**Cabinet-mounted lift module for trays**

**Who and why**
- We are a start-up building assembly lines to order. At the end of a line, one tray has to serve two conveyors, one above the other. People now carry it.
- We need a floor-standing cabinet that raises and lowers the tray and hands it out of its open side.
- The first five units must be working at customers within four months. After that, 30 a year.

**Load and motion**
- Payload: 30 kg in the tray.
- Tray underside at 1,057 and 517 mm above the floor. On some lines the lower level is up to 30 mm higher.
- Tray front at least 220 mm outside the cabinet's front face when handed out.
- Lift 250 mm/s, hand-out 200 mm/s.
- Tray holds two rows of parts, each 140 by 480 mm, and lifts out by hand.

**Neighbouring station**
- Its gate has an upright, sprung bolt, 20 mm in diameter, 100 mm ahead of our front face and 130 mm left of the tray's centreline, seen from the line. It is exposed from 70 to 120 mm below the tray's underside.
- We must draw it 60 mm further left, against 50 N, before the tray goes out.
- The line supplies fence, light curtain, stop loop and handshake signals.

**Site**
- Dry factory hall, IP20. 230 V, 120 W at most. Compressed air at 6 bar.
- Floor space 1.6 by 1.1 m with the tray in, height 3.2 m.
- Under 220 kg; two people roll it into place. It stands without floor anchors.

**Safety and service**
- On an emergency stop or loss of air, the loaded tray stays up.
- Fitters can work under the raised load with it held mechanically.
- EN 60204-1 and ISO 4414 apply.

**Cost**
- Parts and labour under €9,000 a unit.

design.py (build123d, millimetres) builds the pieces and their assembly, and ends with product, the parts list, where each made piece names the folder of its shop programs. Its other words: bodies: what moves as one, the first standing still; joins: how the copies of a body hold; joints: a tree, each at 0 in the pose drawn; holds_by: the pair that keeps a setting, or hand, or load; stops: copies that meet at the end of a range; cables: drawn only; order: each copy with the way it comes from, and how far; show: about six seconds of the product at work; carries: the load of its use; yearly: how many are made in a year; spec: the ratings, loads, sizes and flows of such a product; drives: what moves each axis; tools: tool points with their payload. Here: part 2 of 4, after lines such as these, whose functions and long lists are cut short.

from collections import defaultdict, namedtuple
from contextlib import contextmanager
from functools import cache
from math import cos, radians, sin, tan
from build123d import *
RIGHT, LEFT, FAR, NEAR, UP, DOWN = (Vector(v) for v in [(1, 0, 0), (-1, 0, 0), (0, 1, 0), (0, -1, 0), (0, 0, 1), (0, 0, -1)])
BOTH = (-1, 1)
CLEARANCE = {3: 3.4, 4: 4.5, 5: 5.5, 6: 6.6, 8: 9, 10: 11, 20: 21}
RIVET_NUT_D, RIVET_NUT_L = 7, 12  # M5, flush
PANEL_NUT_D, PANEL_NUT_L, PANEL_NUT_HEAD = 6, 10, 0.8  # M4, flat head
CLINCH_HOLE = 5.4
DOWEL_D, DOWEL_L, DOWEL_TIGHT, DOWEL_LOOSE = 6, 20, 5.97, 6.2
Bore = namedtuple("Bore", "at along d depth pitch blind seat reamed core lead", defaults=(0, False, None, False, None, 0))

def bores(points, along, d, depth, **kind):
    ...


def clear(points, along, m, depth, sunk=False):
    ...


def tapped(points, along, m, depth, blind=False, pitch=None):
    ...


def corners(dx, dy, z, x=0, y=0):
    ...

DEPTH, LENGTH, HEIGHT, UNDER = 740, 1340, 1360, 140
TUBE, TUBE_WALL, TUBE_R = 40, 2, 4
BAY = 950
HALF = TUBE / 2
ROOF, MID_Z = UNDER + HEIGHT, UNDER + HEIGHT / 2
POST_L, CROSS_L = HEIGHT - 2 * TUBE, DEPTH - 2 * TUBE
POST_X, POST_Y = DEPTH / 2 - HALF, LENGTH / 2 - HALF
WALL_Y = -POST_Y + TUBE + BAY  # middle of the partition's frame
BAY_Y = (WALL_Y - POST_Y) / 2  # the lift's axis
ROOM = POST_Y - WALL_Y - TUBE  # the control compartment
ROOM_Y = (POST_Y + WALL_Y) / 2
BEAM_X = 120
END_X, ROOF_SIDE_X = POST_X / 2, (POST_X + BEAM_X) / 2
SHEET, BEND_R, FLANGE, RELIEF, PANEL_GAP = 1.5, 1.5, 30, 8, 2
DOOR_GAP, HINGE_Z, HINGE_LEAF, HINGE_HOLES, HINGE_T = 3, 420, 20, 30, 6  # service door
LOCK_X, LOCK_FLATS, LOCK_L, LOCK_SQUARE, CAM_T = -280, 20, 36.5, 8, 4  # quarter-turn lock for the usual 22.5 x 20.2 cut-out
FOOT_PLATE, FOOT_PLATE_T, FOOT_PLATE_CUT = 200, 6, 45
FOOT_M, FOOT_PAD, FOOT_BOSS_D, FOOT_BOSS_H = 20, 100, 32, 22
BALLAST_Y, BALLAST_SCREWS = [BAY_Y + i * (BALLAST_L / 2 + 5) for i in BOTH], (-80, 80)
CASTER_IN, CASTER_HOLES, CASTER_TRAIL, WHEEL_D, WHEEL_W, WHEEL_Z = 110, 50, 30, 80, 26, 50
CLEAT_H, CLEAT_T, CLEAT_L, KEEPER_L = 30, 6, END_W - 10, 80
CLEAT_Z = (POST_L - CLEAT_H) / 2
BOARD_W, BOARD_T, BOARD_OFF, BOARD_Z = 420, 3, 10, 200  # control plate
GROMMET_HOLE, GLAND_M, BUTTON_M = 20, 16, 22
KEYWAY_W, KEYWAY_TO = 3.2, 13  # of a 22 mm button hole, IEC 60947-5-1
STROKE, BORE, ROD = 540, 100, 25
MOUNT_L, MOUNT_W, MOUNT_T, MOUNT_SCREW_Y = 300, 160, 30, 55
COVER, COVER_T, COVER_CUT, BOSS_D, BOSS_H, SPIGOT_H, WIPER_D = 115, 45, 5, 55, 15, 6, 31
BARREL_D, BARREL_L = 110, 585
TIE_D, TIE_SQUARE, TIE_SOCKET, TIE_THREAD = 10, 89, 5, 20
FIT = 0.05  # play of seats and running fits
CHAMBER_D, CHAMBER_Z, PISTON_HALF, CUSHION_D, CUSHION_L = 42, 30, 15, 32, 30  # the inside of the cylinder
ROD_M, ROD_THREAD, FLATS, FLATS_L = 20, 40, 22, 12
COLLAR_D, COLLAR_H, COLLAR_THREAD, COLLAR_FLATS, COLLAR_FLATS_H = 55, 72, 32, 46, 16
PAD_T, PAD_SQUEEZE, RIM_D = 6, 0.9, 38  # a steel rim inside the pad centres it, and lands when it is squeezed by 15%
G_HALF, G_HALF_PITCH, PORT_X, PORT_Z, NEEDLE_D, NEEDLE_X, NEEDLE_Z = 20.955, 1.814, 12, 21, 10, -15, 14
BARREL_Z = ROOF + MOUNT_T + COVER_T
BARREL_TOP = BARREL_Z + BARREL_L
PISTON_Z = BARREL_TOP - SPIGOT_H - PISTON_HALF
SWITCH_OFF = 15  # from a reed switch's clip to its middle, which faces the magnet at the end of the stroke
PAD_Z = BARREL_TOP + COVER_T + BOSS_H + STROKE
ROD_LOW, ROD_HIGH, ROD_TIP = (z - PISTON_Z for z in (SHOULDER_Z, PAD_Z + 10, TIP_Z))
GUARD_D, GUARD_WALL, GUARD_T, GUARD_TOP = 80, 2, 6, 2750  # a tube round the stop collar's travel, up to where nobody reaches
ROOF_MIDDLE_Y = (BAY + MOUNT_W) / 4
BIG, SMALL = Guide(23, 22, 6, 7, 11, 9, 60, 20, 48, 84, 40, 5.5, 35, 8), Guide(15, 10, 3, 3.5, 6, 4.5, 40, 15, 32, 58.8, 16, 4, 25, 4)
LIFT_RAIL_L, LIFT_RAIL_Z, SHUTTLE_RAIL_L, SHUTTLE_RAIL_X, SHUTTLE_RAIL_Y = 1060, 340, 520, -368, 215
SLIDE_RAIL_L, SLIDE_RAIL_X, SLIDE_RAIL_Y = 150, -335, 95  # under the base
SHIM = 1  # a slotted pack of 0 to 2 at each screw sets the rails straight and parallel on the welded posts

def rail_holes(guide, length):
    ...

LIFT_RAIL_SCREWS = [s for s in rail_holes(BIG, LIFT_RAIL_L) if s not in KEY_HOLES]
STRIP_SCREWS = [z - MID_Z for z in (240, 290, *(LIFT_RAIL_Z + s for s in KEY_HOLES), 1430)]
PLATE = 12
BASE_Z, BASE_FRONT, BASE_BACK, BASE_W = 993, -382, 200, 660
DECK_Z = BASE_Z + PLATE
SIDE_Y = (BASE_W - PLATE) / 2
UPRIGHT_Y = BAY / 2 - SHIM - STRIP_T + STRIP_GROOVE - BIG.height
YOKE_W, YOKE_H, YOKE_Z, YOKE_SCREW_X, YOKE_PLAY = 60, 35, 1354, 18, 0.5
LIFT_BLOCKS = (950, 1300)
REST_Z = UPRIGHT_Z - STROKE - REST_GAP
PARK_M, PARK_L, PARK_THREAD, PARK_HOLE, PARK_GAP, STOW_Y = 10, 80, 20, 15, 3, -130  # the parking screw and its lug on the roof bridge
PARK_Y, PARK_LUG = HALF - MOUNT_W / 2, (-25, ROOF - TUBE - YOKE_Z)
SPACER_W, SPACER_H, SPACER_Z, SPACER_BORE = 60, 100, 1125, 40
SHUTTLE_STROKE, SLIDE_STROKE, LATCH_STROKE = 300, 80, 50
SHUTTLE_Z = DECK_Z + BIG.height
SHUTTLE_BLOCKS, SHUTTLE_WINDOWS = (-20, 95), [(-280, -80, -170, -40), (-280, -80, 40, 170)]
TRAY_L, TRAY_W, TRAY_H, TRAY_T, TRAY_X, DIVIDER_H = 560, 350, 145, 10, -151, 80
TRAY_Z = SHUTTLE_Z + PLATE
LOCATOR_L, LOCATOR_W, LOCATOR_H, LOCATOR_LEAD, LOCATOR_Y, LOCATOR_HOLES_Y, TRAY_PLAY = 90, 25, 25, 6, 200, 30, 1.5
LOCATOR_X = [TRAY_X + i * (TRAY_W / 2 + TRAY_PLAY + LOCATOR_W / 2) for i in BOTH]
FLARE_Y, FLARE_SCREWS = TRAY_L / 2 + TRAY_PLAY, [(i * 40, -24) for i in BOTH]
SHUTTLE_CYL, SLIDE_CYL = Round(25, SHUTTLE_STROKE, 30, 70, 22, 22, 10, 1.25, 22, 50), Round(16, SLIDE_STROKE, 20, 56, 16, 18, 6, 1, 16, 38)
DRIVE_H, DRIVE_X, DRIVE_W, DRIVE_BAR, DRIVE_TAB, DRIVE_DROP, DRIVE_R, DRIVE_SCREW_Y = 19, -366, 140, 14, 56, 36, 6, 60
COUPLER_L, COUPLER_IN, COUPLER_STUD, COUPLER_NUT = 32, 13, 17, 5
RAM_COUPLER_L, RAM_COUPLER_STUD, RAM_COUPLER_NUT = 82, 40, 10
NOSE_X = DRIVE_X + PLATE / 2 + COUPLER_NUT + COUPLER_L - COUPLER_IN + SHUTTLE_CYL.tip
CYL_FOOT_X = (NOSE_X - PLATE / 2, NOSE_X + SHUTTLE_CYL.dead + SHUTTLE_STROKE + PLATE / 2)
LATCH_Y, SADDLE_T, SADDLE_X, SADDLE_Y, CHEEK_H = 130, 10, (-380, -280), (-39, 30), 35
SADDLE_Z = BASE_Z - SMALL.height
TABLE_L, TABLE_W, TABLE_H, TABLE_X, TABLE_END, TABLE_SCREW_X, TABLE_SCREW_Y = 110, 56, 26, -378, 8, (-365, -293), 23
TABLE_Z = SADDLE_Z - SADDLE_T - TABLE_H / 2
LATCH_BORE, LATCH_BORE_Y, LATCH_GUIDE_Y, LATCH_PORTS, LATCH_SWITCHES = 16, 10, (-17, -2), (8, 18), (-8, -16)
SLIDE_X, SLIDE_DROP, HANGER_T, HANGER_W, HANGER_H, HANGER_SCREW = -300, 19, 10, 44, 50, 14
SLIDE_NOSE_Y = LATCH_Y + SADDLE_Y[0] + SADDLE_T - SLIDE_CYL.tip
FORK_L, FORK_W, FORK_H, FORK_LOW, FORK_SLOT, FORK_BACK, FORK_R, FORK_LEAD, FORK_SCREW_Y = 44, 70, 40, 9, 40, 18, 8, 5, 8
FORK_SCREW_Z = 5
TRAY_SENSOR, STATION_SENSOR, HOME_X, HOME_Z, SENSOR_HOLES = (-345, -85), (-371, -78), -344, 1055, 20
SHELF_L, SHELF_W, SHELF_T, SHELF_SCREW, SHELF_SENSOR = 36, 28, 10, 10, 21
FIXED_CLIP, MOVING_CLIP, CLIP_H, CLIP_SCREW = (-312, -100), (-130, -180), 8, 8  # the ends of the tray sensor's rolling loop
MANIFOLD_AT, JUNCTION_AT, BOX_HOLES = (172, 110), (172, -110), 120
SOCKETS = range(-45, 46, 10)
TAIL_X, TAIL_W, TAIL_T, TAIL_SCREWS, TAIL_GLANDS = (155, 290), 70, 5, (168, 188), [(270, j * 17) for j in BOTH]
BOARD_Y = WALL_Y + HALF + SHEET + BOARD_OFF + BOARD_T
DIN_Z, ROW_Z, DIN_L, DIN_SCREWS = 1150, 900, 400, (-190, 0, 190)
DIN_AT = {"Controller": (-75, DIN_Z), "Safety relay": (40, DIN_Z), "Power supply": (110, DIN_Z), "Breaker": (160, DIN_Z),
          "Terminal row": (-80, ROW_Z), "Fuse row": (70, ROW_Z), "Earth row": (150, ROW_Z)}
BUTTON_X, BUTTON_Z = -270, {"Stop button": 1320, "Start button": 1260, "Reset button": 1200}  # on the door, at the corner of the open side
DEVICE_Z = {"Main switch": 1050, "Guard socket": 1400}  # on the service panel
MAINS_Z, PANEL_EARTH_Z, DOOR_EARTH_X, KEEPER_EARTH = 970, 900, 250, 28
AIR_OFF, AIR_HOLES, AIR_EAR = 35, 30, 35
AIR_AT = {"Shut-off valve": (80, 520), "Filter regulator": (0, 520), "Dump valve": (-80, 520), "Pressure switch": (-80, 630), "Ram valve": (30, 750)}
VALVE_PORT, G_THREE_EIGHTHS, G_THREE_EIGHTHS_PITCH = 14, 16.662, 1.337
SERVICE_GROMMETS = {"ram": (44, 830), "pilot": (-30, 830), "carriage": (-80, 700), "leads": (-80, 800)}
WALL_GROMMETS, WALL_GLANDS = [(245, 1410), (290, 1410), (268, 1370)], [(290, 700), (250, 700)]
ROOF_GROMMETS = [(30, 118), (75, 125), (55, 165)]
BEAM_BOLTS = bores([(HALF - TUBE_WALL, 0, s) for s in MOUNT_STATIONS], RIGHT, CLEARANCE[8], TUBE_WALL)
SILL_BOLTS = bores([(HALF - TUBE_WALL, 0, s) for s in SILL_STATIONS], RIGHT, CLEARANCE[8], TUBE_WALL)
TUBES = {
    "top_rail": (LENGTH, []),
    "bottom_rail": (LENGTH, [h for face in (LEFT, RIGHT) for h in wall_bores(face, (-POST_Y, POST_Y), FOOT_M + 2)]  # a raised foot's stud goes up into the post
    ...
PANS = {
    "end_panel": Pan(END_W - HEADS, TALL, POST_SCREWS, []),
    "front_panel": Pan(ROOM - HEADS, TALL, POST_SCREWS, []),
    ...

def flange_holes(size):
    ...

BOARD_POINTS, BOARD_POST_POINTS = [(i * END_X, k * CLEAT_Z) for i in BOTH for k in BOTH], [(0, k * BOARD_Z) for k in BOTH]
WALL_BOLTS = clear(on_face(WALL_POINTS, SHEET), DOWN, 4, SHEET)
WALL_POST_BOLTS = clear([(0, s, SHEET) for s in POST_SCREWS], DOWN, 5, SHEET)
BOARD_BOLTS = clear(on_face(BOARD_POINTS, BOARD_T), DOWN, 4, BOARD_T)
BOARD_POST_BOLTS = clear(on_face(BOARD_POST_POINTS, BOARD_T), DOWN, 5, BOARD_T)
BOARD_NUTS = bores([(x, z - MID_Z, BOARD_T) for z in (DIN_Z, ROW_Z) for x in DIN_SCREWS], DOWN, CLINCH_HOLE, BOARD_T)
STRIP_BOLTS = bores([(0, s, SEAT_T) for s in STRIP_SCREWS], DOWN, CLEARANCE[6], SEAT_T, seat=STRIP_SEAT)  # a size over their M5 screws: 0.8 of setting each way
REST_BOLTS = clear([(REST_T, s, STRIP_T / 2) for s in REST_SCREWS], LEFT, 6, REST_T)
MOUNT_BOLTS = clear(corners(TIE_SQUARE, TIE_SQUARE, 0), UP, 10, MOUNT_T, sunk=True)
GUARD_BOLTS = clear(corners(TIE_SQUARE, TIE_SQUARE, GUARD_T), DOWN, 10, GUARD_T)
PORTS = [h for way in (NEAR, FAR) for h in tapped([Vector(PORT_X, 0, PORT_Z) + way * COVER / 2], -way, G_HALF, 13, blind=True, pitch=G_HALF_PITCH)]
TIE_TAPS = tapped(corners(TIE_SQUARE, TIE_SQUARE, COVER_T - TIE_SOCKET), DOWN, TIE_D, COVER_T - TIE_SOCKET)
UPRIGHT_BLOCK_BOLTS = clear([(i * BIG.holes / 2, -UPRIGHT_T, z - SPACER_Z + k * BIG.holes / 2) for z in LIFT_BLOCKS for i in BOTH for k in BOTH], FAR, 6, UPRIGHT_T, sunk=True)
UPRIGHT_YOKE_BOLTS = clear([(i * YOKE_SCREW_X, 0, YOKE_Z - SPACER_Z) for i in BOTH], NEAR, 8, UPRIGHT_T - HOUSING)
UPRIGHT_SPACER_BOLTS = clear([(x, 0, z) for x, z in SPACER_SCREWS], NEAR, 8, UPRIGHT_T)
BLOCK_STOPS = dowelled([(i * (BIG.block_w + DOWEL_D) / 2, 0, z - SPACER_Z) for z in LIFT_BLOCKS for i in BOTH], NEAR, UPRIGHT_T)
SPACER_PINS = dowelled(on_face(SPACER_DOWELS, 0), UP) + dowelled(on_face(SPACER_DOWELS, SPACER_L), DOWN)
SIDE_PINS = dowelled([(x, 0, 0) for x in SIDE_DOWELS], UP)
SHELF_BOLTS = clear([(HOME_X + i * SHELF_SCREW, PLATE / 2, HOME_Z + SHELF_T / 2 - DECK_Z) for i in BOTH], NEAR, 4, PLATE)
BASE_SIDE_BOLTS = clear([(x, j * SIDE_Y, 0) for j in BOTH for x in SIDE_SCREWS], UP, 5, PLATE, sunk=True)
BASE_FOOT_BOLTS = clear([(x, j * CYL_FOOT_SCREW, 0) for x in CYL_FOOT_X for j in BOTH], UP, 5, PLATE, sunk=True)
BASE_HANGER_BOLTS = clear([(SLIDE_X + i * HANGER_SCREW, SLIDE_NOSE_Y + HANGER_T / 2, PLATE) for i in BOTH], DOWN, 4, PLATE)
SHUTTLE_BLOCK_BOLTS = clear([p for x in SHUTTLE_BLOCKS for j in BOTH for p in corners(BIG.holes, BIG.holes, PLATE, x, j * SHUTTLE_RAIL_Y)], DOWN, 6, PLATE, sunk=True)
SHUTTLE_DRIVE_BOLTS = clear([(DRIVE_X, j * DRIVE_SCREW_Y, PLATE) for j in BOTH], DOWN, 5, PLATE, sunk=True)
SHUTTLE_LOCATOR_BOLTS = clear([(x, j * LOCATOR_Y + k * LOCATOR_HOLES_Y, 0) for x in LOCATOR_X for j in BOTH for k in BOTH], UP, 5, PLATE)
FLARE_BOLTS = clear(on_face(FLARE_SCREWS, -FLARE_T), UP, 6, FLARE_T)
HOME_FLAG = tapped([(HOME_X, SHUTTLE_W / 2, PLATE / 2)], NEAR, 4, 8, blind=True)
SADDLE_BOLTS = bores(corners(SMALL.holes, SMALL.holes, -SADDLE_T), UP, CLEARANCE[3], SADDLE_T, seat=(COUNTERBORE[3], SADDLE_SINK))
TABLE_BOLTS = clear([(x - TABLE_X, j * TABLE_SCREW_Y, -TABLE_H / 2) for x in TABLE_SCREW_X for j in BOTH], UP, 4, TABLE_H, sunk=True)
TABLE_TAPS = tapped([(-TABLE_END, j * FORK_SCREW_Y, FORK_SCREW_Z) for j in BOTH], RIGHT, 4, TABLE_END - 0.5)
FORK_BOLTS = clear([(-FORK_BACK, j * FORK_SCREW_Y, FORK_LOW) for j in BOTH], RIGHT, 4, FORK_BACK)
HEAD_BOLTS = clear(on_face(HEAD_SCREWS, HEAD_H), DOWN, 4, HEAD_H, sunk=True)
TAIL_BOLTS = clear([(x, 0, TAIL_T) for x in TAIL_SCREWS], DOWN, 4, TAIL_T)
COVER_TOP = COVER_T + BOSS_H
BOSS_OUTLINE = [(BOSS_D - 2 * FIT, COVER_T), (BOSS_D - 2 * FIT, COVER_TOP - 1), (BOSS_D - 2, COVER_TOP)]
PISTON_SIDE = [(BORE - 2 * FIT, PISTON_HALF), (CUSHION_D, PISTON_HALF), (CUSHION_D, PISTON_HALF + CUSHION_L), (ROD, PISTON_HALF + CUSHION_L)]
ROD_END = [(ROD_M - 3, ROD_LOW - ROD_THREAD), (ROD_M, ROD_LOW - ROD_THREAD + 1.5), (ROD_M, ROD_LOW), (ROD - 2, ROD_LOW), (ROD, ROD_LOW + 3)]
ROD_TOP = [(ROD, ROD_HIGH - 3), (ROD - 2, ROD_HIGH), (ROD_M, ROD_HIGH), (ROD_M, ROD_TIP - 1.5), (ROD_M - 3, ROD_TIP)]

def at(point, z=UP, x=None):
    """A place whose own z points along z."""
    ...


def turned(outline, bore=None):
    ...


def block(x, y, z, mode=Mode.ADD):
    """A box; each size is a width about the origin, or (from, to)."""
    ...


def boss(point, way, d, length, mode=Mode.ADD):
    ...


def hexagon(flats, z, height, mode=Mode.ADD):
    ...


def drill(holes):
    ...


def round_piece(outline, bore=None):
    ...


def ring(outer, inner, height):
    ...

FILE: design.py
def make_panel_rivet_nut():
    return round_piece([(8, -PANEL_NUT_HEAD), (9, -0.3), (9, 0), (PANEL_NUT_D, 0), (PANEL_NUT_D, PANEL_NUT_L)], [(4.6, -PANEL_NUT_HEAD), (4.6, 4), (4, 4), (4, PANEL_NUT_L)])


def make_clinch_nut():
    return round_piece([(CLINCH_HOLE, -0.9), (CLINCH_HOLE, 0), (7.9, 0), (7.9, 2)], [(4, -0.9), (4, 2)])


def make_strip_shim():
    with BuildPart() as piece:
        block(30, 30, (0, SHIM))
        Hole(RIVET_NUT_D / 2)
        block((0, 15), RIVET_NUT_D, (0, SHIM), Mode.SUBTRACT)
    return piece.part


CLIP_BOLT = clear([(0, CLIP_SCREW, 4)], DOWN, 3, 4)


def make_cable_clip():
    with BuildPart() as piece:
        block(8, 8, (0, CLIP_H + 4))
        block(8, (0, CLIP_SCREW + 4), (0, 4))
        boss((-4, 0, CLIP_H), RIGHT, 3, 8, Mode.SUBTRACT)
        drill(CLIP_BOLT)
    return piece.part


def make_dowel():
    return round_piece([(DOWEL_D - 1.2, 0), (DOWEL_D, 0.6), (DOWEL_D, DOWEL_L - 0.6), (DOWEL_D - 1.2, DOWEL_L)])


def make_grommet():
    return round_piece([(24, -2), (24, 0), (GROMMET_HOLE, 0), (GROMMET_HOLE, SHEET), (22.5, SHEET), (19, SHEET + 2)], [(12, -2), (12, SHEET + 2)])


def make_gland():
    with BuildPart() as piece:
        turned([(GLAND_M, -8), (GLAND_M, 0), (15.2, 0), (15.2, 5.5), (21.2, 5.5), (21.2, 19), (15.2, 25)])
        hexagon(19, 0, 3.5)
        boss((0, 0, -8), UP, 10, 33, Mode.SUBTRACT)
    return piece.part


# ---------------------------------------------------------------- Bought: feet, door fittings, guides
CASTER_BOLTS = clear(corners(CASTER_HOLES, CASTER_HOLES, -4), UP, 6, 4)
WHEEL_DROP = UNDER - FOOT_PLATE_T - WHEEL_Z
CAM_TAP = tapped([(0, 0, LOCK_L + CAM_T)], DOWN, 6, 13)


def make_levelling_foot():
    with BuildPart() as piece:
        turned([(FOOT_PAD - 6, 0), (FOOT_PAD - 6, 5), (FOOT_PAD, 5), (FOOT_PAD, 16), (68, 27), (FOOT_M, 27), (FOOT_M, UNDER + 20)])
        hexagon(30, 27, 14)
    return piece.part


def make_caster_fork():
    with BuildPart() as piece:
        with BuildSketch():
            RectangleRounded(70, 70, 8)
        extrude(amount=-4)
        boss((0, 0, -4), DOWN, 50, 14)
        with BuildSketch(Plane.XZ):
            Polygon((-22, -18), (CASTER_TRAIL - 10, -WHEEL_DROP - 9), (CASTER_TRAIL + 10, -WHEEL_DROP - 9), (CASTER_TRAIL + 10, -50), (22, -18), align=None)
        extrude(amount=WHEEL_W / 2 + 4, both=True)
        block(200, WHEEL_W + 1, (-120, -22), Mode.SUBTRACT)
        boss((CASTER_TRAIL, -WHEEL_W / 2 - 5, -WHEEL_DROP), FAR, 12, WHEEL_W + 10)
        drill(CASTER_BOLTS)
    return piece.part


def make_caster_wheel():
    with BuildPart() as piece:
        Cylinder(WHEEL_D / 2, WHEEL_W)
        fillet(piece.edges().filter_by(GeomType.CIRCLE), 4)
        Hole(6.05)
    return piece.part


def make_hinge_leaf(side):
    """side 1 is the frame's leaf, with the outer knuckles and the pin; -1 is the door's."""
    with BuildPart() as piece:
        block((0, side * 30), 50, (0, HINGE_T))
        boss((0, -25, HINGE_T), FAR, 2 * HINGE_T, 50)
        for y, length in ([(-10.1, 20.2)] if side > 0 else [(-25, 15), (10, 15)]):
            boss((0, y, HINGE_T), FAR, 2 * HINGE_T + 0.6, length, Mode.SUBTRACT)
        boss((0, -25, HINGE_T), FAR, 5.9 if side > 0 else 6, 50, Mode.ADD if side > 0 else Mode.SUBTRACT)
        with Locations([(side * HINGE_LEAF, j * HINGE_HOLES / 2, HINGE_T) for j in BOTH]):
            CounterSinkHole(CLEARANCE[5] / 2, 5.6, counter_sink_angle=90)
    return piece.part


def make_lock_housing():
    with BuildPart() as piece:
        turned([(25, -5), (28, -3), (28, 0), (BUTTON_M, 0), (BUTTON_M, LOCK_L - 0.2)], [(17, -5), (17, 6), (12.1, 6), (12.1, LOCK_L - 0.2)])
        for i in BOTH:
            block((i * LOCK_FLATS / 2, i * BUTTON_M), BUTTON_M, (0, LOCK_L), Mode.SUBTRACT)
    return piece.part


def make_lock_spindle():
    with BuildPart() as piece:
        turned([(16, 2), (16, 5.9), (12, 5.9), (12, LOCK_L)])
        block(LOCK_SQUARE, LOCK_SQUARE, (LOCK_L, LOCK_L + CAM_T - 0.5))
        with BuildSketch(Plane.XY.offset(2)):
            RegularPolygon(5, 3)
        extrude(amount=-6)
        drill(CAM_TAP)
    return piece.part


def make_lock_cam():
    with BuildPart() as piece:
        block(20, (-42, 10), (LOCK_L, LOCK_L + CAM_T))
        chamfer(piece.edges().filter_by(Axis.Y).group_by(Axis.Z)[0], 2)  # ramps onto the keeper
        block(LOCK_SQUARE + 0.1, LOCK_SQUARE + 0.1, (LOCK_L, LOCK_L + CAM_T), Mode.SUBTRACT)
    return piece.part


def rail_section(size, play):
    with BuildSketch(Plane.YZ) as outline:
        Rectangle(size.w + 2 * play, size.h + play, align=(Align.CENTER, Align.MIN))
        with Locations([(i * (size.w / 2 + play), 0.62 * size.h) for i in BOTH]):
            RegularPolygon(size.h / 6, 4, mode=Mode.SUBTRACT)  # ball tracks
    return outline.sketch


def rail_bolts(size, length):
    return bores([(s, 0, size.h) for s in rail_holes(size, length)], DOWN, size.hole, size.h, seat=(size.seat, size.sink))


def block_taps(size):
    return tapped(corners(size.holes, size.holes, size.height), DOWN, size.screw, size.tap_depth)


def make_rail(size, length):
    with BuildPart() as piece:
        extrude(rail_section(size, 0), length)
        drill(rail_bolts(size, length))
    return piece.part


def make_rail_block(size):
    with BuildPart() as piece:
        block(0.7 * size.block_l, size.block_w, (size.gap, size.height))
        block(size.block_l, size.block_w - 1, (size.gap, size.height - 1))  # end caps with their wipers
        extrude(rail_section(size, 0.03), size.block_l, both=True, mode=Mode.SUBTRACT)
        drill(block_taps(size))
    return piece.part


PORT_IN, PORT_OUT = 12, 12  # a round cylinder's fittings: from its ends, and how far they stand out
VALVE_OUT, VALVE_ARM = 20, 28  # the tube's mouth on a banjo valve
PILOT_OUT = 18  # the port valve's 4 mm pilot port


def make_cylinder_cover():
    with BuildPart() as piece:
        with BuildSketch() as outline:
            Rectangle(COVER, COVER)
            chamfer(outline.vertices(), COVER_CUT)
        extrude(amount=COVER_T)
        boss((0, 0, 0), DOWN, BORE, SPIGOT_H)
        turned(BOSS_OUTLINE)
        boss((0, 0, -SPIGOT_H), UP, CHAMBER_D, SPIGOT_H + CHAMBER_Z, Mode.SUBTRACT)
        drill(bores([(0, 0, COVER_TOP)], DOWN, ROD + 2 * FIT, COVER_TOP, seat=(WIPER_D, 1)))
        drill(bores(corners(TIE_SQUARE, TIE_SQUARE, COVER_T), DOWN, 17, 1) + TIE_TAPS)  # the tie rods' sleeve nuts
        with BuildSketch(Plane.XY.offset(COVER_T)):
            with GridLocations(TIE_SQUARE, TIE_SQUARE, 2, 2):
                RegularPolygon(6, 6, major_radius=False)
        extrude(amount=-TIE_SOCKET, mode=Mode.SUBTRACT)
        drill(PORTS)
        drill([Bore(p.at, p.along, 12, COVER / 2 - 5) for p in PORTS])  # air ways to the cushion chamber
        boss((NEEDLE_X, -COVER / 2, NEEDLE_Z), FAR, NEEDLE_D, 1, Mode.SUBTRACT)  # the head of the captive cushion needle
        with Locations((NEEDLE_X, -COVER / 2, NEEDLE_Z)):
            Box(NEEDLE_D - 3, 5, 1.5, mode=Mode.SUBTRACT)
    return piece.part


def make_barrel():
    return ring(BARREL_D, BORE, BARREL_L)


def make_tie_rod():
    return round_piece([(TIE_D, -TIE_THREAD), (TIE_D, BARREL_L + TIE_THREAD)])


def make_piston_rod():
    with BuildPart() as piece:
        turned(ROD_END + [(d, -z) for d, z in reversed(PISTON_SIDE)] + PISTON_SIDE + ROD_TOP)
        for i in BOTH:
            block((i * FLATS / 2, i * ROD), ROD, (ROD_LOW, ROD_LOW + FLATS_L), Mode.SUBTRACT)
    return piece.part


def make_breather():
    with BuildPart() as piece:
        boss((0, 0, 0), DOWN, G_HALF, 10)
        hexagon(24, 0, 4)
        Hole(7)
    return piece.part


def make_bleed_valve():
    with BuildPart() as piece:
        boss((0, 0, 0), DOWN, G_HALF, 10)
        hexagon(24, 0, 4)
        boss((0, 0, 4), UP, 12, 3)  # button
    return piece.part


def make_round_cylinder(size):
    length = size.dead + size.stroke
    with BuildPart() as piece:
        turned([(size.nose, -length - size.nose_l), (size.nose, -length), (size.d, -length), (size.d, 22 - length), (size.d - 2, 22 - length),
                (size.d - 2, -22), (size.d, -22), (size.d, 0), (size.nose, 0), (size.nose, size.nose_l)])
        for z in (-PORT_IN, PORT_IN - length):
            boss((0, 0, z), RIGHT, 10, size.d / 2 + PORT_OUT)  # throttle fittings
        for z in (-size.dead / 2, size.dead / 2 - length):
            block((-size.d / 2 - 5, 0), 6, (z - 10, z + 10))  # end switches
        boss((0, 0, 6 - size.dead / 2), DOWN, size.bore, size.stroke + 12, Mode.SUBTRACT)
        boss((0, 0, size.nose_l), DOWN, size.rod + 0.1, size.nose_l + size.dead / 2, Mode.SUBTRACT)
    return piece.part


def make_round_cylinder_rod(size):
    middle = -size.dead / 2 - size.stroke
    return round_piece([(size.bore - 0.1, middle - 6), (size.bore - 0.1, middle + 6), (size.rod, middle + 6), (size.rod, size.tip)])


def make_latch_cylinder():
    with BuildPart() as piece:
        block((0, TABLE_L), TABLE_W, TABLE_H)
        for y in LATCH_PORTS:
            boss((TABLE_L, y, 0), RIGHT, 8, 10)  # throttle fittings
        for y in LATCH_SWITCHES:
            block((TABLE_L, TABLE_L + 6), (y - 2.5, y + 2.5), 5)  # end switches
        boss((20, LATCH_BORE_Y, 0), RIGHT, LATCH_BORE, LATCH_STROKE + 8, Mode.SUBTRACT)
        boss((0, LATCH_BORE_Y, 0), RIGHT, 6.1, 20, Mode.SUBTRACT)
        block((0, TABLE_L - 3), (LATCH_GUIDE_Y[0] - FIT, LATCH_GUIDE_Y[1] + FIT), SMALL.h + 2 * FIT, Mode.SUBTRACT)
        drill(TABLE_BOLTS)
    return piece.part


def make_latch_cylinder_table():
    with BuildPart() as piece:
        block((-TABLE_END, -0.5), TABLE_W, TABLE_H - 2)
        block((-0.5, TABLE_L - 5), LATCH_GUIDE_Y, SMALL.h)  # the rail of its ball guide
        boss((-0.5, LATCH_BORE_Y, 0), RIGHT, 6, 22 + LATCH_STROKE)
        boss((20 + LATCH_STROKE, LATCH_BORE_Y, 0), RIGHT, LATCH_BORE - 0.1, 8)
        drill(TABLE_TAPS)
    return piece.part


def make_floating_joint(m, length, stud):
    with BuildPart() as piece:
        turned([(m, -stud), (m, 0), (2.2 * m, 0), (2.5 * m, 0.15 * m), (2.5 * m, 0.55 * length), (1.4 * m, 0.65 * length)])
        hexagon(1.5 * m, 0.6 * length, 0.4 * length)
        boss((0, 0, length), DOWN, m, 1.7 * m, Mode.SUBTRACT)
    return piece.part


def banjo(thread):
    """A throttle for a port, with a 10 mm push-in arm along +x."""
    turned([(thread, -10), (thread, 0), (22, 0), (22, 31), (10, 31), (10, 35)])
    hexagon(24, 0, 7)
    boss((0, 0, VALVE_OUT), RIGHT, 17, VALVE_ARM)
    boss((0, 0, -10), UP, 9, VALVE_OUT + 16, Mode.SUBTRACT)
    boss((0, 0, VALVE_OUT), RIGHT, 8, VALVE_ARM, Mode.SUBTRACT)


def make_port_valve():
    with BuildPart() as piece:
        boss((0, 0, VALVE_OUT), NEAR, 9, PILOT_OUT)
        banjo(G_HALF)
    return piece.part


def make_inlet_throttle():
    with BuildPart() as piece:
        banjo(G_THREE_EIGHTHS)
    return piece.part


def make_reed_switch():
    """Its clip goes over a tie rod, at the origin, and holds the switch against the barrel."""
    with BuildPart() as piece:
        boss((0, 0, -12), UP, 15, 24)
        block((-14, -2), (0, 32), 16)
        block((-16, 0), (24, 40), (SWITCH_OFF - 18, SWITCH_OFF + 18))
        boss((TIE_SQUARE / 2, TIE_SQUARE / 2, -20), UP, BARREL_D, 60, Mode.SUBTRACT)
        boss((0, 0, -20), UP, TIE_D, 40, Mode.SUBTRACT)
        block((0, TIE_D), TIE_D, 40, Mode.SUBTRACT)
    return piece.part


AIR_BOLTS = clear([(i * AIR_HOLES / 2, AIR_EAR, 4) for i in BOTH], DOWN, 4, 4)
BOX_BOLTS = clear([(0, j * BOX_HOLES / 2, 4) for j in BOTH], DOWN, 4, 4)
AIR_PORT, DRAIN_DROP = 33, 131
VALVE_TAP = tapped([(VALVE_PORT, 0, 50)], DOWN, G_THREE_EIGHTHS, 13, pitch=G_THREE_EIGHTHS_PITCH)


def air_module():
    """The body, wall ear and two push-in ports that the air units share."""
    block(50, 50, (0, 60))
    block(44, (0, AIR_EAR + 7), (0, 4))
    boss((-AIR_PORT, 0, AIR_OFF), RIGHT, 18, 2 * AIR_PORT)
    drill(AIR_BOLTS)


def make_shut_off_valve():
    with BuildPart() as piece:
        air_module()
        boss((0, 0, 60), UP, 36, 10)
        block(46, 10, (70, 86))
    return piece.part


def make_filter_regulator():
    with BuildPart() as piece:
        air_module()
        boss((0, -25, AIR_OFF), NEAR, 44, 90)  # bowl
        boss((0, -DRAIN_DROP, AIR_OFF), FAR, 12, 16)  # drain
        boss((0, 25, AIR_OFF), FAR, 20, 25)
        boss((0, 50, AIR_OFF), FAR, 38, 32)  # knob
        boss((0, 0, 60), UP, 42, 22)  # gauge
    return piece.part


def make_dump_valve():
    with BuildPart() as piece:
        air_module()
        block(22, 30, (60, 95))  # coil
        boss((0, -25, AIR_OFF), NEAR, 22, 45)  # silencer
    return piece.part


def make_pressure_switch():
    with BuildPart() as piece:
        air_module()
        block(30, 30, (60, 95))
        boss((0, 25, AIR_OFF), FAR, 16, 8)  # branch to the carriage
    return piece.part


def make_ram_valve():
    with BuildPart() as piece:
        block(80, 40, (0, 50))
        block(44, (0, AIR_EAR + 7), (0, 4))
        boss((0, -20, AIR_OFF), NEAR, 18, 13)
        for i in BOTH:
            block((i * 40, i * 90), 30, (10, 45))  # coils
            boss((i * 26, -20, AIR_OFF), NEAR, 16, 30)  # silencers
        boss((-VALVE_PORT, 0, 50), UP, 14, 12)  # to the pilot line
        drill(AIR_BOLTS + VALVE_TAP)
    return piece.part


def make_valve_manifold():
    with BuildPart() as piece:
        block(44, BOX_HOLES + 14, (0, 4))
        block(44, BOX_HOLES - 14, (0, 26))
        for y in (-26, 0, 26):
            block(40, (y - 9, y + 9), (26, 56))
            for j in BOTH:
                block((j * 6, j * 20), (y - 5, y + 5), (56, 72))  # coils
                boss((-22, y + j * 6, 14), LEFT, 9, 6)
        boss((22, 0, 14), RIGHT, 14, 8)
        drill(BOX_BOLTS)
    return piece.part


# ---------------------------------------------------------------- Bought: electrics
def make_junction_box():
    with BuildPart() as piece:
        block(44, BOX_HOLES + 14, (0, 4))
        block(44, BOX_HOLES - 14, (0, 30))
        for y in SOCKETS:
            boss((-22, y, 14), LEFT, 8, 6)  # keyed M8 sockets
        boss((22, 0, 14), RIGHT, 16, 8)
        drill(BOX_BOLTS)
    return piece.part


def sensor_bolts(height):
    return clear([(0, j * SENSOR_HOLES / 2, height) for j in BOTH], DOWN, 3, height, sunk=True)


def make_sensor(width, length, height):
    with BuildPart() as piece:
        with BuildSketch():
            RectangleRounded(width, length, 2)
        extrude(amount=height)
        boss((width / 2, 0, height / 2), LEFT, 6, 0.3, Mode.SUBTRACT)  # it looks along +x
        drill(sensor_bolts(height))
    return piece.part


DIN_BOLTS = clear([(x, 0, 1) for x in DIN_SCREWS], DOWN, 4, 1)
DIN_UNIT_H, DIN_TERMINAL = 90, 40


def make_din_rail():
    with BuildPart() as piece:  # EN 60715, 35 x 7.5
        block(DIN_L, 27, (0, 7.5))
        block(DIN_L, 35, (6.5, 7.5))
        block(DIN_L, 25, (1, 7.5), Mode.SUBTRACT)
        drill(DIN_BOLTS)
    return piece.part


def make_din_unit(width, depth, poles):
    with BuildPart() as piece:
        block(width, DIN_UNIT_H, (3, 50))
        block(width, 45, (50, depth))
        block(width, 28, (3, 7.5), Mode.SUBTRACT)
        block(width, 35, (6.5, 7.5), Mode.SUBTRACT)  # clip for the DIN rail
        with Locations((0, 0, 50)), GridLocations(width / poles, 68, poles, 2):
            Box(4, 5, 8, mode=Mode.SUBTRACT)  # terminals
    return piece.part


def make_earth_lug():
    with BuildPart() as piece:
        boss((0, 0, 0), UP, 10, 1)
        block(5, (-20, 0), (0, 1))
        block(5, (-20, -10), (0, 5))
        Hole(CLEARANCE[4] / 2)
    return piece.part


DEVICE_DEPTH = 40


def device_body(head):
    """A device for a keyed 22 mm hole, with its head toward +z."""
    turned([(20, -DEVICE_DEPTH), (20, -12), (BUTTON_M, -12), (BUTTON_M, 0), *head])
    block(KEYWAY_W - 0.3, (0, KEYWAY_TO - 0.3), (0.1 - SHEET, 0))


def make_panel_device(*head):
    with BuildPart() as piece:
        device_body(head)
    return piece.part


def make_main_switch():
    with BuildPart() as piece:
        device_body([(40, 0), (40, 14)])
        block(48, 48, (0, 5))
        block(10, 38, (14, 28))
    return piece.part


# ---------------------------------------------------------------- Places, in the order of assembly
places, bodies, joins, steps = defaultdict(list), defaultdict(list, frame=[]), [], [[]]
on_body = ["frame"]


def copies(piece, where, body=None):
    names = []
    for place in where if isinstance(where, list) else [where]:
        places[piece].append(place)
        names.append(f"{piece}-{len(places[piece])}")
    bodies[body or on_body[-1]] += names
    return names


def rounded(way):
    return [round(v, 6) for v in way]


def step(names, way=None, travel=60, **more):
    steps[-1].append({"put": names, **({"from": rounded(way), "travel": travel} if way else {}), **more})
    return names


def put(piece, where, way=None, travel=60, body=None, **more):
    return step(copies(piece, where, body), way, travel, **more)


def join(how, first, second):
    joins.extend([a, b, how] for a in first for b in second)


@contextmanager
def group(name, way=None, travel=60, body=None, **more):
    """What is put together on the bench, and then goes on as one."""
    steps.append([])
    on_body.append(body or on_body[-1])
    yield
    on_body.pop()
    inner = steps.pop()
    steps[-1].append({"group": name, "steps": inner})
    step(["@" + name], way, travel, **more)


def facing(place, way=UP):
    return (place * Pos(way)).position - place.position


def nearest(piece, place):
    return f"{piece}-{min(enumerate(places[piece], 1), key=lambda copy: (copy[1].position - place.position).length)[0]}"


def screws(piece, place, holes, body=None, clear_by=12, aside=None):
    for along in dict.fromkeys(tuple(h.along) for h in holes):
        heads = [place * at(h.at + h.along * (h.seat[1] if h.seat else 0), -h.along) for h in holes if tuple(h.along) == along]
        way, travel = facing(heads[0]), int(piece.rpartition("x")[2]) + clear_by
        if aside:
            put(piece, heads, body=body, path=[rounded(way * travel), rounded(aside)])
        else:
            put(piece, heads, way, travel, body)


def dowels(place, holes, way, pressed_in):
    join("press", put("Dowel", [place * at(h.at - h.along * DOWEL_L / 2, h.along) for h in holes], way, 25), pressed_in)


def bay(x, y, z, up=UP, across=None):
    return at((x, BAY_Y + y, z), up, across)


# The frame: MAG fillet welds, ground flush where the panels sit.
LOW, HIGH = UNDER + HALF, ROOF - HALF
CORNERS = {(-1, -1): RIGHT, (1, -1): FAR, (1, 1): LEFT, (-1, 1): NEAR}
CROSSINGS = [("Cross rail", -POST_Y, FAR), ("Partition rail", WALL_Y, FAR), ("Cross rail", POST_Y, NEAR)]
sills = {-1: put("Bottom rail", at((-POST_X, 0, LOW), FAR, UP))}
low_rails = [put(piece, at((0, y, LOW), RIGHT, face), RIGHT) for piece, y, face in CROSSINGS]
sills[1] = put("Bottom rail", at((POST_X, 0, LOW), FAR, UP), RIGHT)
for (i, j), turn in CORNERS.items():
    foot_plate = put("Foot plate", at((i * POST_X, j * POST_Y, UNDER - FOOT_PLATE_T), UP, turn), DOWN, 30)
    join("weld", foot_plate, sills[i] + low_rails[1 + j] + put("Foot boss", Pos(i * POST_X, j * POST_Y, UNDER - FOOT_PLATE_T - FOOT_BOSS_H), DOWN, 30))
posts = {-1: [], 1: []}
for piece, i, y, face in [("Front post", -1, -POST_Y, RIGHT), ("Front post", -1, WALL_Y, FAR), ("Front post", -1, POST_Y, NEAR),
                          ("Corner post", 1, -POST_Y, FAR), ("Back post", 1, WALL_Y, FAR), ("Hinge post", 1, POST_Y, NEAR)]:
    posts[i] += put(piece, at((i * POST_X, y, MID_Z), UP, face), UP)
guide_posts = [put("End guide post", Pos(0, -POST_Y, MID_Z), UP), put("Partition guide post", Pos(0, WALL_Y, MID_Z), UP)]
eaves = {i: put("Top rail", at((i * POST_X, 0, HIGH), FAR), UP) for i in BOTH}
high_rails = [put(piece, at((0, y, HIGH), RIGHT, face), UP) for piece, y, face in CROSSINGS]
roof_beams = put("Roof beam", [bay(i * BEAM_X, 0, HIGH, FAR, UP) for i in BOTH], UP)
bridges = put("Roof bridge", [bay(0, j * (MOUNT_W / 2 - HALF), HIGH, RIGHT, FAR * j) for j in BOTH], UP)
join("weld", roof_beams, high_rails[0] + high_rails[1] + bridges)
join("weld", put("Parking lug", bay(YOKE_W / 2 + PARK_GAP, PARK_Y, YOKE_Z), DOWN), bridges[:1])
for i in BOTH:
    join("weld", sills[i], posts[i] + sum(low_rails, []))
    join("weld", eaves[i], posts[i] + sum(high_rails, []))
for post, low, high in zip(guide_posts, low_rails, high_rails):
    join("weld", post, low + high)
WALL = at((0, WALL_Y + HALF, MID_Z), FAR, LEFT)
for k, rails in zip(BOTH, (low_rails, high_rails)):
    join("weld", put("Partition strip", [WALL * Pos(i * END_X, k * CLEAT_Z) for i in BOTH], FAR), rails[1])
join("weld", put("Door keeper", at(((CLEAT_H - CROSS_L) / 2, LENGTH / 2 - FLANGE, MID_Z), FAR, UP), RIGHT), posts[-1][-1:])

for kind, (length, holes) in TUBES.items():
    piece = kind.replace("_", " ").capitalize()
    for n, place in enumerate(places[piece], 1):
        for d, along in dict.fromkeys((h.d, tuple(h.along)) for h in holes if h.d in (RIVET_NUT_D, PANEL_NUT_D)):
            seats = [place * at(h.at, h.along) for h in holes if tuple(h.along) == along]
            join("crimp", put("Rivet nut" if d == RIVET_NUT_D else "Panel rivet nut", seats, facing(seats[0], DOWN)), [f"{piece}-{n}"])

for n, (i, j) in enumerate(CORNERS, 1):
    caster = Pos(i * (POST_X - CASTER_IN), j * (POST_Y - CASTER_IN), UNDER - FOOT_PLATE_T)
    step(copies("Caster fork", caster) + copies("Caster wheel", caster * at((CASTER_TRAIL, 0, -WHEEL_DROP), FAR)), DOWN, 30)
    screws("Screw M6x10", caster, CASTER_BOLTS)
    with group(f"foot {n}", DOWN):
        put("Levelling foot", Pos(i * POST_X, j * POST_Y, 0))
        put("Foot nut", Pos(i * POST_X, j * POST_Y, UNDER - FOOT_PLATE_T - FOOT_BOSS_H - 18), UP, 80)


# Panels, screwed from inside with a hex key; each is earthed by its screws, whose serrations bite bare spots of the flanges, and by the knurled nuts in their masked holes
def fit_panel(kind, place):
    size, piece = PANS[kind], kind.replace("_", " ").capitalize()
    sides = [[h for h in flange_holes(size) if h.along.X == i] for i in BOTH]
    for holes in sides:
        seats = [place * at(h.at + h.along * SHEET, h.along) for h in holes]
        for washer, seat in zip(put("Packing washer", seats, facing(seats[0], DOWN), 20), seats):
            join("glue", [washer], [nearest("Panel rivet nut", seat)])  # self-adhesive
    if size.drilled:
        with group(piece.lower(), facing(place, DOWN)):
            join("press", put(piece, place), put("Clinch nut", [place * Pos(h.at.X, h.at.Y, SHEET) for h in size.drilled], facing(place)))
    else:
        put(piece, place, facing(place, DOWN))
    for holes, room in zip(sides, (60 if size.w < BAY / 2 else 180, 180)):
        screws("Flange screw M4x16", place, holes, clear_by=room, aside=facing(place) * 60)


for kind, place in [("floor_panel", bay(0, 0, UNDER + TUBE, DOWN, FAR)),
                    *[("compartment_panel", at((0, ROOM_Y, z), DOWN, FAR)) for z in (UNDER + TUBE, ROOF)],
                    *[("roof_side_panel", bay(i * ROOF_SIDE_X, 0, ROOF, DOWN, FAR)) for i in BOTH],
                    ("roof_middle_panel", bay(0, -ROOF_MIDDLE_Y, ROOF, DOWN, FAR)), ("roof_cable_panel", bay(0, ROOF_MIDDLE_Y, ROOF, DOWN, FAR)),
                    *[("end_panel", at((i * END_X, -LENGTH / 2, MID_Z), FAR, LEFT)) for i in BOTH],
                    ("front_panel", at((-DEPTH / 2, ROOM_Y, MID_Z), RIGHT)), ("back_panel", bay(DEPTH / 2, 0, MID_Z, LEFT, NEAR))]:
    fit_panel(kind, place)
join("snap", put("Grommet", [bay(x, y, ROOF, DOWN) for x, y in ROOF_GROMMETS], UP, 15), ["Roof cable panel-1"])

# Lift guides; the blocks run on from below, and the rests then shut the rails' ends.
# The near strip's shims are drawn out while the carriage goes in; that rail is then run in from the carriage, shimmed, and tightened through its key holes.
for j in BOTH:
    inward = NEAR * j
    strip = bay(0, j * (BAY / 2 - SHIM), MID_Z, inward, RIGHT * j)
    rail = bay(0, j * (UPRIGHT_Y + BIG.height), LIFT_RAIL_Z, inward, UP)
    put("Rail strip", strip, inward)
    screws("Washer screw M5x20", strip, STRIP_BOLTS)
    put("Strip shim", [bay(0, j * BAY / 2, MID_Z + s, inward, RIGHT) for s in STRIP_SCREWS], LEFT)
    put("Lift rail", rail, inward)
    screws("Screw M6x25", rail, [h for h in rail_bolts(BIG, LIFT_RAIL_L) if h.at.X in LIFT_RAIL_SCREWS])
    for z in reversed(LIFT_BLOCKS):
        put("Ball block", rail * Pos(z - LIFT_RAIL_Z, 0), body="carriage", path=[[0, 0, LIFT_RAIL_Z - z - 60], list(inward * 80)])
    rest = strip * Pos(HALF, REST_Z - MID_Z)
    put("Carriage rest", rest, RIGHT * j)
    screws("Screw M6x20", rest, REST_BOLTS)

# Every screw of guides and carriage takes medium thread locker.
with group("carriage", LEFT, 750, "carriage"):
    BASE = bay(0, 0, BASE_Z)
    base = put("Base plate", BASE)
    for j in BOTH:
        rail = bay(SHUTTLE_RAIL_X, j * SHUTTLE_RAIL_Y, DECK_Z)
        put("Shuttle rail", rail, UP)
        screws("Screw M6x25", rail, rail_bolts(BIG, SHUTTLE_RAIL_L))
        for x in SHUTTLE_BLOCKS:
            put("Ball block", bay(x, j * SHUTTLE_RAIL_Y, DECK_Z), RIGHT, 240, "shuttle")

    # The shuttle's cylinder
    NOSE = bay(NOSE_X, 0, DECK_Z + DRIVE_H, LEFT, FAR)
    with group("shuttle drive", UP):
        step(copies("Shuttle cylinder", NOSE) + copies("Shuttle cylinder rod", NOSE, "shuttle"))
        for x, way in zip(CYL_FOOT_X, (LEFT, RIGHT)):
            put("Cylinder foot", bay(x, 0, DECK_Z, UP, -way), way)
            put("Thin nut M22", bay(x, 0, DECK_Z + DRIVE_H, way) * Pos(0, 0, PLATE / 2), way)
        coupler = bay(DRIVE_X + PLATE / 2 + COUPLER_NUT, 0, DECK_Z + DRIVE_H, RIGHT)
        put("Thin nut M10", coupler * Pos(0, 0, COUPLER_L), LEFT, body="shuttle")
        put("Shuttle floating joint", coupler, LEFT, body="shuttle")
        put("Thin nut M10", coupler * Pos(0, 0, -COUPLER_NUT), LEFT, body="shuttle")
        put("Drive bracket", bay(DRIVE_X, 0, SHUTTLE_Z), LEFT, body="shuttle")
    screws("Screw M5x16", BASE, BASE_FOOT_BOLTS)

    # Front slide and latch, under the base
    rail = bay(SLIDE_RAIL_X, SLIDE_RAIL_Y, BASE_Z, DOWN, FAR)
    put("Slide rail", rail, DOWN)
    screws("Screw M3x10", rail, rail_bolts(SMALL, SLIDE_RAIL_L))
    put("Slide block", bay(SLIDE_RAIL_X, LATCH_Y, BASE_Z, DOWN, FAR), NEAR, 70, "front slide")
    SADDLE, SLIDE_NOSE = bay(SLIDE_RAIL_X, LATCH_Y, SADDLE_Z), bay(SLIDE_X, SLIDE_NOSE_Y, SADDLE_Z - SLIDE_DROP, FAR)
    with group("front slide drive", DOWN):
        step(copies("Slide cylinder", SLIDE_NOSE) + copies("Slide cylinder rod", SLIDE_NOSE, "front slide"))
        put("Cylinder hanger", bay(SLIDE_X, SLIDE_NOSE_Y, BASE_Z), FAR)
        put("Thin nut M16", SLIDE_NOSE * Pos(0, 0, HANGER_T), FAR)
        put("Thin nut M6", SLIDE_NOSE * Pos(0, 0, SLIDE_CYL.tip - SADDLE_T - 3), FAR, body="front slide")
        put("Saddle", SADDLE, FAR, body="front slide")
    screws("Screw M4x20", BASE, BASE_HANGER_BOLTS)
    screws("Screw M3x10", SADDLE, SADDLE_BOLTS, "front slide")
    TABLE, FORK = bay(TABLE_X, LATCH_Y, TABLE_Z), bay(TABLE_X - TABLE_END, LATCH_Y, TABLE_Z + FORK_SCREW_Z - FORK_LOW)
    step(copies("Latch cylinder", TABLE, "front slide") + copies("Latch cylinder table", TABLE, "latch"), DOWN)
    screws("Screw M4x30", TABLE, TABLE_BOLTS, "front slide")
    put("Latch fork", FORK, LEFT, body="latch")
    screws("Screw M4x25", FORK, FORK_BOLTS, "latch")
    put("Latch head", FORK * Pos(0, 0, FORK_H), UP, body="latch")
    screws("Screw M4x25", FORK * Pos(0, 0, FORK_H), HEAD_BOLTS, "latch")
    sensor = bay(*STATION_SENSOR, BASE_Z, DOWN, LEFT)
    put("Station sensor", sensor, DOWN)
    screws("Screw M3x30", sensor, sensor_bolts(26))

    # Shuttle
    put("Cable clip", bay(*FIXED_CLIP, DECK_Z), UP)
    screws("Screw M3x10", bay(*FIXED_CLIP, DECK_Z), CLIP_BOLT)
    SHUTTLE = bay(0, 0, SHUTTLE_Z)
    with group("shuttle", UP, body="shuttle"):
        shuttle = put("Shuttle plate", SHUTTLE)
        for j in BOTH:
            guide = bay(TRAY_X, j * FLARE_Y, SHUTTLE_Z, UP, RIGHT * j)
            put("End guide", guide, FAR * j)
            screws("Screw M6x12", guide, FLARE_BOLTS)
        put("Locator", [bay(x, j * LOCATOR_Y, TRAY_Z, UP, way) for x, way in zip(LOCATOR_X, (RIGHT, LEFT)) for j in BOTH], UP)
        screws("Screw M5x20", SHUTTLE, SHUTTLE_LOCATOR_BOLTS)
        put("Button screw M4x6", SHUTTLE * at(HOME_FLAG[0].at, FAR), FAR)  # the home sensor's steel flag, 0.8 from its face
        put("Cable clip", bay(*MOVING_CLIP, SHUTTLE_Z, DOWN), DOWN)
        screws("Screw M3x10", bay(*MOVING_CLIP, SHUTTLE_Z, DOWN), CLIP_BOLT)
        put("Tray sensor", bay(*TRAY_SENSOR, TRAY_Z), UP)
        screws("Screw M3x10", bay(*TRAY_SENSOR, TRAY_Z), sensor_bolts(8))
    screws("Screw M6x12", SHUTTLE, SHUTTLE_BLOCK_BOLTS, "shuttle")
    screws("Screw M5x16", SHUTTLE, SHUTTLE_DRIVE_BOLTS, "shuttle")

    # Valves, junction box and the moving end of the hanging loop
    for piece, point in (("Valve manifold", MANIFOLD_AT), ("Junction box", JUNCTION_AT)):
        put(piece, bay(*point, DECK_Z), UP)
        screws("Screw M4x12", bay(*point, DECK_Z), BOX_BOLTS)
    put("Cable bracket", bay(0, 0, DECK_Z), UP)
    screws("Screw M4x12", bay(0, 0, DECK_Z), TAIL_BOLTS)
    put("Gland", [bay(*p, DECK_Z + TAIL_T) for p in TAIL_GLANDS], UP)

    # Side plates and yoke
    for j, piece in zip(BOTH, ("Near side plate", "Far side plate")):
        side = bay(0, j * SIDE_Y, DECK_Z)
        spacer = bay(0, j * BASE_W / 2, SPACER_Z, FAR * j)
        dowels(side, SIDE_PINS, UP, base)
        with group(piece.lower(), UP, 100):
            dowels(spacer, SPACER_PINS[:2], FAR * j, put(piece, side))
            if j > 0:
                shelf = bay(HOME_X, BASE_W / 2 - PLATE, HOME_Z)
                put("Sensor shelf", shelf, NEAR)
                screws("Screw M4x20", side, SHELF_BOLTS)
                sensor = shelf * at((0, -SHELF_SENSOR, 0), DOWN, NEAR)
                put("Home sensor", sensor, DOWN)
                screws("Screw M3x10", sensor, sensor_bolts(8))
        screws("Screw M5x20", BASE, [h for h in BASE_SIDE_BOLTS if h.at.Y * j > 0])
        put("Spacer block", spacer, FAR * j)
        upright = bay(0, j * UPRIGHT_Y, SPACER_Z, UP, RIGHT * j)
        with group(f"upright by the {piece.lower()}", FAR * j):
            bar = put("Upright", upright)
            dowels(spacer, SPACER_PINS[2:], NEAR * j, bar)
            dowels(upright, [h for h in BLOCK_STOPS if h.at.X * j < 0], FAR * j, bar)  # the carriage is pushed in until these meet the ball blocks
        screws("Screw M8x100", upright, UPRIGHT_SPACER_BOLTS)
        if j < 0:
            put("Yoke beam", bay(0, 0, YOKE_Z), FAR, 20)
        screws("Screw M8x30", upright, UPRIGHT_YOKE_BOLTS)
for upright in places["Upright"]:
    screws("Screw M6x16", upright, UPRIGHT_BLOCK_BOLTS, "carriage")
RAM_COUPLER = bay(0, 0, YOKE_Z + YOKE_H / 2 + RAM_COUPLER_NUT)
with group("ram coupling", UP, 200, "carriage"):
    put("Ram floating joint", RAM_COUPLER)
    put("Thin nut M20", RAM_COUPLER * Pos(0, 0, -RAM_COUPLER_NUT), DOWN)
put("Parking screw", bay(-YOKE_W / 2, STOW_Y, YOKE_Z, LEFT), LEFT, 100, "carriage")

LOWER_COVER, UPPER_COVER = bay(0, 0, BARREL_Z, DOWN, LEFT), bay(0, 0, BARREL_TOP)
SWITCH_Z = (PISTON_Z - STROKE + SWITCH_OFF, PISTON_Z - SWITCH_OFF)
with group("ram cylinder", UP, 200):
    tie_rods = copies("Tie rod", [bay(*p) for p in corners(TIE_SQUARE, TIE_SQUARE, BARREL_Z)])
    step(copies("Cylinder cover", [LOWER_COVER, UPPER_COVER]) + copies("Barrel", bay(0, 0, BARREL_Z)) + tie_rods + copies("Piston rod", bay(0, 0, PISTON_Z), "carriage"))
    join("clamp", put("Reed switch", bay(TIE_SQUARE / 2, -TIE_SQUARE / 2, SWITCH_Z[0], DOWN, LEFT), RIGHT), tie_rods[2:3])
    join("clamp", put("Reed switch", bay(-TIE_SQUARE / 2, -TIE_SQUARE / 2, SWITCH_Z[1]), LEFT), tie_rods[:1])
    put("Bleed valve", LOWER_COVER * at(PORTS[0].at, NEAR), NEAR)
    put("Port valve", LOWER_COVER * at(PORTS[1].at, FAR, LEFT), FAR)
    for port in PORTS:
        put("Breather", UPPER_COVER * at(port.at, -port.along), -port.along)
    put("Cylinder plate", bay(0, 0, ROOF), DOWN, 100)
    screws("Screw M10x40", bay(0, 0, ROOF), MOUNT_BOLTS)
    GUARD = UPPER_COVER * Pos(0, 0, COVER_T)
    with group("collar guard", UP, 700):
        join("weld", put("Guard flange", GUARD), put("Guard tube", GUARD * Pos(0, 0, GUARD_T), UP))
    screws("Screw M10x25", GUARD, GUARD_BOLTS)
    with group("stop collar", UP, 130, "carriage"):
        join("glue", put("Stop collar", bay(0, 0, PAD_Z + PAD_T)), put("Stop pad", bay(0, 0, PAD_Z), DOWN))
    put("Rod nut", bay(0, 0, PAD_Z + PAD_T + COLLAR_H), UP, body="carriage")
    put("Thin nut M20", RAM_COUPLER * Pos(0, 0, RAM_COUPLER_L), DOWN, body="carriage")  # the rod is turned into the joint by its flats
for beam in places["Roof beam"]:
    screws("Screw M8x20", beam, BEAM_BOLTS, clear_by=80)

# The ballast goes on once the guides and the carriage are in, as it stands in their way.
put("Ballast bar", [Pos(-POST_X, y, UNDER + TUBE) for y in BALLAST_Y], UP)
screws("Screw M8x20", places["Bottom rail"][0], SILL_BOLTS, clear_by=80)

# The control compartment
put("Partition", WALL, path=[[0, ROOM / 2, 0], [DEPTH, 0, 0]])
screws("Button screw M4x6", WALL, WALL_BOLTS)
screws("Screw M5x12", WALL, WALL_POST_BOLTS)
join("snap", put("Grommet", [WALL * Pos(-x, z - MID_Z) for x, z in WALL_GROMMETS], NEAR, 15), ["Partition-1"])
put("Gland", [WALL * at((-x, z - MID_Z, 0), DOWN) for x, z in WALL_GLANDS], path=[[0, -200, 0], [-DEPTH, 0, 0]])
put("Thin nut M16", [WALL * Pos(-x, z - MID_Z, SHEET) for x, z in WALL_GLANDS], FAR)
SERVICE = at((DEPTH / 2, ROOM_Y, MID_Z), LEFT, NEAR)
fit_panel("service_panel", SERVICE)
BOARD = WALL * Pos(0, 0, SHEET + BOARD_OFF)


def on_board(x, z):
    return at((x, BOARD_Y, z), FAR, LEFT)


def on_panel(y, z):
    return at((DEPTH / 2, ROOM_Y + y, z), RIGHT)


def through_sheet(piece, nut, place):
    put(piece, place, facing(place))
    put(nut, place * at((0, 0, -SHEET), DOWN), facing(place, DOWN))


def earth_point(place, fastener, *beyond):
    """A lug for one lead, on a toothed washer that bites a spot masked from the coat."""
    for piece, z in (("Toothed washer", 0), ("Earth lug", 0.5), (fastener, 1.5)):
        put(piece, place * Pos(0, 0, z), path=[rounded(facing(place) * 60), *beyond])


def earth_stud(outside):
    put("Screw M4x12", outside * at((0, 0, 0), DOWN), facing(outside, DOWN))
    earth_point(outside * Pos(0, 0, SHEET), "Nut M4")


KEEPER_Y = LENGTH / 2 - FLANGE - CLEAT_T
put("Plate spacer", [WALL * Pos(*p, SHEET) for p in BOARD_POINTS + BOARD_POST_POINTS], FAR)
with group("control plate", FAR, 330):
    board = put("Control plate", BOARD)
    join("press", put("Clinch nut", [BOARD * at((h.at.X, h.at.Y, 0), DOWN) for h in BOARD_NUTS], NEAR), board)
    for z in (DIN_Z, ROW_Z):
        din_rail = put("DIN rail", on_board(0, z), FAR)
        screws("Button screw M4x8", on_board(0, z), DIN_BOLTS)
        for piece, point in DIN_AT.items():
            if point[1] == z:
                join("clamp", put(piece, on_board(*point), RIGHT, 420), din_rail)
screws("Screw M4x20", BOARD, BOARD_BOLTS)
screws("Screw M5x25", BOARD, BOARD_POST_BOLTS)
for piece, z in DEVICE_Z.items():
    through_sheet(piece, "Thin nut M22", on_panel(0, z))
through_sheet("Gland", "Thin nut M16", on_panel(0, MAINS_Z))
join("snap", put("Grommet", [SERVICE * Pos(-y, z - MID_Z) for y, z in SERVICE_GROMMETS.values()], RIGHT, 15), ["Service panel-1"])
for piece, point in AIR_AT.items():
    put(piece, on_panel(*point), RIGHT)
    screws("Screw M4x12", on_panel(*point), AIR_BOLTS)
put("Inlet throttle", on_panel(*AIR_AT["Ram valve"]) * at(VALVE_TAP[0].at, UP, FAR), RIGHT)
earth_stud(SERVICE * Pos(0, PANEL_EARTH_Z - MID_Z))
earth_point(at(((CLEAT_H - CROSS_L) / 2, KEEPER_Y, MID_Z + KEEPER_EARTH), NEAR, LEFT), "Button screw M4x6", [100, 0, 0], [0, 200, 0])

DOOR = at((0, LENGTH / 2, MID_Z), NEAR)
HINGES = [at((CROSS_L / 2, LENGTH / 2, MID_Z + k * HINGE_Z), FAR) for k in BOTH]


def leaf_screws(side, z=HINGE_T, way=UP):
    return [hinge * at((side * HINGE_LEAF, j * HINGE_HOLES / 2, z), way) for hinge in HINGES for j in BOTH]


with group("door", FAR, body="door"):
    put("Door", DOOR)
    earth_stud(DOOR * Pos(DOOR_EARTH_X, PANEL_EARTH_Z - MID_Z))
    for hinge in HINGES:
        step(copies("Hinge door leaf", hinge) + copies("Hinge frame leaf", hinge, "frame"), FAR)
    put("Sunk screw M5x16", leaf_screws(-1), FAR)
    put("Nut M5", leaf_screws(-1, -SHEET, DOWN), NEAR)
    lock = DOOR * Pos(LOCK_X, 0)
    step(copies("Lock housing", lock) + copies("Lock spindle", lock, "lock cam"), FAR)
    put("Thin nut M22", lock * Pos(0, 0, SHEET), NEAR)
    put("Lock cam", lock, NEAR, body="lock cam")
    screws("Screw M6x10", lock, CAM_TAP, "lock cam")
    for piece, z in BUTTON_Z.items():
        through_sheet(piece, "Thin nut M22", at((BUTTON_X, LENGTH / 2, z), FAR, LEFT))
put("Sunk screw M5x16", leaf_screws(1), FAR)

with group("tray", body="shuttle", path=[[0, 0, 40], [-500, 0, 0]]):
    tray_floor = put("Tray floor", bay(TRAY_X, 0, TRAY_Z))
    tray_wall = put("Tray wall", bay(TRAY_X, 0, TRAY_Z), UP)
    join("weld", tray_floor, tray_wall)
    join("weld", put("Tray divider", bay(TRAY_X - TRAY_T / 2, 0, TRAY_Z + TRAY_T + DIVIDER_H / 2, RIGHT), UP, 140), tray_floor + tray_wall)
join("rests", tray_floor, shuttle)


# ---------------------------------------------------------------- Tubes and cables
def run(body, d, *points):
    """The way of a line through corner points, with bends of 3.5 diameters' radius or more."""
    points = [Vector(p) for p in points]
    ways = [(b - a).normalized() for a, b in zip(points, points[1:])]
    marks = [(points[0], ways[0])]
    for corner, before, after in zip(points[1:], ways, ways[1:]):
        lead = 3.5 * d * max(tan(radians(before.get_angle(after)) / 2), 0.4)
        marks += [(corner - before * lead, before), (corner + after * lead, after)]
    marks.append((points[-1], ways[-1]))
    return [[body, list(p), list(way)] for p, way in marks]


def line(d, finish, *legs):
    return {"d": d, "finish": finish, "through": [mark for body, *points in legs for mark in run(body, d, *points)]}


def in_bay(*points):
    return [(x, BAY_Y + y, z) for x, y, z in points]


def off_board(*points):
    return [(x, BOARD_Y + out, z) for x, out, z in points]


def off_panel(*points):
    return [(DEPTH / 2 + out, ROOM_Y + y, z) for y, out, z in points]


AIR, LEAD, MAINS, EARTH = "blue plastic", "dark grey rubber", "black rubber", "green yellow plastic"
INSIDE = DEPTH / 2 - DEVICE_DEPTH
OUT = ROOM_Y - BOARD_Y
DIN_TOP, DIN_LOW, ROW_TOP, ROW_LOW = (z + k * DIN_UNIT_H / 2 for z in (DIN_Z, ROW_Z) for k in (1, -1))
(SHUT_Y, AIR_Z), (FILTER_Y, _), (DUMP_Y, _), (BRANCH_Y, BRANCH_Z), (RAM_Y, RAM_Z) = AIR_AT.values()
PLC_X, RELAY_X, SUPPLY_X, BREAKER_X, TERMINAL_X, FUSE_X, EARTH_X = (x for x, z in DIN_AT.values())
MAIN_SWITCH_Z, GUARD_Z = DEVICE_Z.values()
PORT_Y = COVER / 2 + VALVE_OUT
